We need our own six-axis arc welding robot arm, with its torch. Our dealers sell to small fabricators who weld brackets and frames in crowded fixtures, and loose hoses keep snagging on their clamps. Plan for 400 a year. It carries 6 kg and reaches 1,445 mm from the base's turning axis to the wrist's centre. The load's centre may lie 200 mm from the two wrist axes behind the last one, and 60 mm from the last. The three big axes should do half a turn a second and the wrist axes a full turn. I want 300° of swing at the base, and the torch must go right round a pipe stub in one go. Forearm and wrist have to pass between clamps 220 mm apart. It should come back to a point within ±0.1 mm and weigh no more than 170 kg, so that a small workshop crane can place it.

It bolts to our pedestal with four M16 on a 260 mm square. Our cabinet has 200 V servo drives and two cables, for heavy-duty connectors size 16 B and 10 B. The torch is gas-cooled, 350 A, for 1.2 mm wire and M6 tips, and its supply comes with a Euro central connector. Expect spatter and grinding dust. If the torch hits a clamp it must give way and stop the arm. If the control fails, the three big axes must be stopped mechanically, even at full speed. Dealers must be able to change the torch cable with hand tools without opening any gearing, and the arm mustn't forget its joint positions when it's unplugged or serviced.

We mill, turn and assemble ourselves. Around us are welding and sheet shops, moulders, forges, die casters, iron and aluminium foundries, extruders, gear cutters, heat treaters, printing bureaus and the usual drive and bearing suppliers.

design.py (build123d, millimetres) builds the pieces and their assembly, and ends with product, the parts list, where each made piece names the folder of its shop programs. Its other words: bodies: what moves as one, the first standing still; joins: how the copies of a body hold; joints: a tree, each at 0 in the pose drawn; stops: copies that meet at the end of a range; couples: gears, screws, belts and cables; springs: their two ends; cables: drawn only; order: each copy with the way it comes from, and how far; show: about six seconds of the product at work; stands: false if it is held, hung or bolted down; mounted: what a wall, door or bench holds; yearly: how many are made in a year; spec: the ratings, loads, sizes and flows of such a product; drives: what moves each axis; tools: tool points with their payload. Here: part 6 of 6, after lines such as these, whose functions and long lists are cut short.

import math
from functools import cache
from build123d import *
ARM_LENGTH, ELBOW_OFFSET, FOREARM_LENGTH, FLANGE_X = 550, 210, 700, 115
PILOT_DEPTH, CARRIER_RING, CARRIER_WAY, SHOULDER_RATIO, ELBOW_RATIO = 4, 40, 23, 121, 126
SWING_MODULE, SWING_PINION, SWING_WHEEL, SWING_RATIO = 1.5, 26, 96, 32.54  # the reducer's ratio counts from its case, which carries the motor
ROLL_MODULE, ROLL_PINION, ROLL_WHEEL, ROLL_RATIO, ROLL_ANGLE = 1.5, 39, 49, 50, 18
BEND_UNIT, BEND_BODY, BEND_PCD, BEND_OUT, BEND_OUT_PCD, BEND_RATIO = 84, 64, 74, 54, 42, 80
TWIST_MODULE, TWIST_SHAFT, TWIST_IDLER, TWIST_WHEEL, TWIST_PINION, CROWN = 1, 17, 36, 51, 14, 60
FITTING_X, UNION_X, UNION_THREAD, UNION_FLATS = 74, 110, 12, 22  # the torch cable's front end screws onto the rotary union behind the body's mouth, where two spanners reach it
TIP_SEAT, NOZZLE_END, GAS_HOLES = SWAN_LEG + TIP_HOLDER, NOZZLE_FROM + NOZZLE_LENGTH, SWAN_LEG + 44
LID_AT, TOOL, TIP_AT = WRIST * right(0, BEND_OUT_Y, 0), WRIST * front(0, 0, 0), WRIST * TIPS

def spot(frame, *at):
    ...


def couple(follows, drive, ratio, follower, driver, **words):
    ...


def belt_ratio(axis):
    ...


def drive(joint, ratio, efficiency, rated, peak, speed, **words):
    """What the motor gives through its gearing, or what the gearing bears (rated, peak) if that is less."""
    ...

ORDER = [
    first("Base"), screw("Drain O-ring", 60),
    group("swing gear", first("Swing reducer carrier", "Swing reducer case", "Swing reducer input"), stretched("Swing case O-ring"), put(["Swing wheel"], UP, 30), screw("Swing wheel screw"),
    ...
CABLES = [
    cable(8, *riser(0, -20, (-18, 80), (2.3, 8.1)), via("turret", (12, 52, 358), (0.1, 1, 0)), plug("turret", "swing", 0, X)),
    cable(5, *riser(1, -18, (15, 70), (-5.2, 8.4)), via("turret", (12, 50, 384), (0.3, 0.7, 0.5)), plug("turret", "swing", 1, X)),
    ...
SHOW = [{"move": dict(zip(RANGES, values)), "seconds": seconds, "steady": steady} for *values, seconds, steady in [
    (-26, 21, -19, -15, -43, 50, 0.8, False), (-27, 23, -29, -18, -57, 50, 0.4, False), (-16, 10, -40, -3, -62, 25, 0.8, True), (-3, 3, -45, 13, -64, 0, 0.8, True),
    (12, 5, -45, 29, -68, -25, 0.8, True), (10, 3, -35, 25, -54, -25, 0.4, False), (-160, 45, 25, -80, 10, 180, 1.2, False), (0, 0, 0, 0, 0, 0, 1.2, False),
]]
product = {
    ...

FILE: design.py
    "couples": [
        couple("swing input", "swing", -SWING_RATIO, "Swing reducer input", "Swing reducer carrier", unit=True),
        couple("swing rotor", "swing input", -SWING_WHEEL / SWING_PINION, "Swing pinion", "Swing wheel"),
        couple("shoulder rotor", "shoulder", SHOULDER_RATIO, "Shoulder reducer input", "Shoulder reducer carrier", unit=True),
        couple("elbow rotor", "elbow", -ELBOW_RATIO, "Elbow reducer input", "Elbow reducer carrier", unit=True),
        couple("roll pinion", "roll", -ROLL_WHEEL / ROLL_PINION, "Roll pinion", "Roll shaft"),
        couple("roll rotor", "roll pinion", -ROLL_RATIO, "Roll wave generator", "Roll reducer output", unit=True),
        couple("bend input", "bend", -BEND_RATIO, "Bend wave generator", "Bend reducer output", unit=True),
        {"follows": "bend rotor", "drive": "bend input", "between": ["Bend motor pulley-1", "Bend pulley-1"], "belt": "Bend belt-1"},
        couple("crown pinion", "twist", -CROWN / TWIST_PINION, "Crown pinion", "Tool flange"),
        couple("twist idler", "crown pinion", -TWIST_WHEEL / TWIST_IDLER, "Twist idler", "Twist wheel"),
        couple("twist shaft", "twist idler", -TWIST_IDLER / TWIST_SHAFT, "Twist shaft", "Twist idler"),
        # The twist shaft turns with the head too, so its motor also follows the bend; only the drive says so
        {"follows": "twist rotor", "drive": "twist shaft", "between": ["Twist motor pulley-1", "Twist pulley-1"], "belt": "Twist belt-1"},
    ],
    "drives": [
        drive("swing", SWING_RATIO * SWING_WHEEL / SWING_PINION, 0.78, 490, 1225, 240),
        drive("shoulder", SHOULDER_RATIO, 0.8, 412, 1029, 240),
        drive("elbow", ELBOW_RATIO, 0.8, 245, 612, 220),
        drive("roll", ROLL_RATIO * ROLL_WHEEL / ROLL_PINION, 0.68, 21, 48, 430),
        drive("bend", BEND_RATIO * belt_ratio("bend"), 0.68, 15, 29, 430),
        drive("twist", belt_ratio("twist") * TWIST_WHEEL / TWIST_SHAFT * CROWN / TWIST_PINION, 0.85, 10, 15, 650, **{"with": "bend"}),  # its peak is capped for the belt's sake
    ],
    "tools": [{"on": "Tool flange-1", "at": spot(TOOL, 0, 0, FLANGE_X), "payload_kg": 6}],
    "cables": CABLES,
    "order": ORDER,
    "show": SHOW,
    "stands": False,
    "mounted": ["Base-1"],
    "spec": {"grams": 152700, "volts": 200,
             "flows": [{"of": "argon", "bar": 0.2, "in": spot(TOOL, 0, 0, FITTING_X + 3), "out": spot(TIP_AT, 6, 0, NOZZLE_END - 2), "bore": 2}]},
}
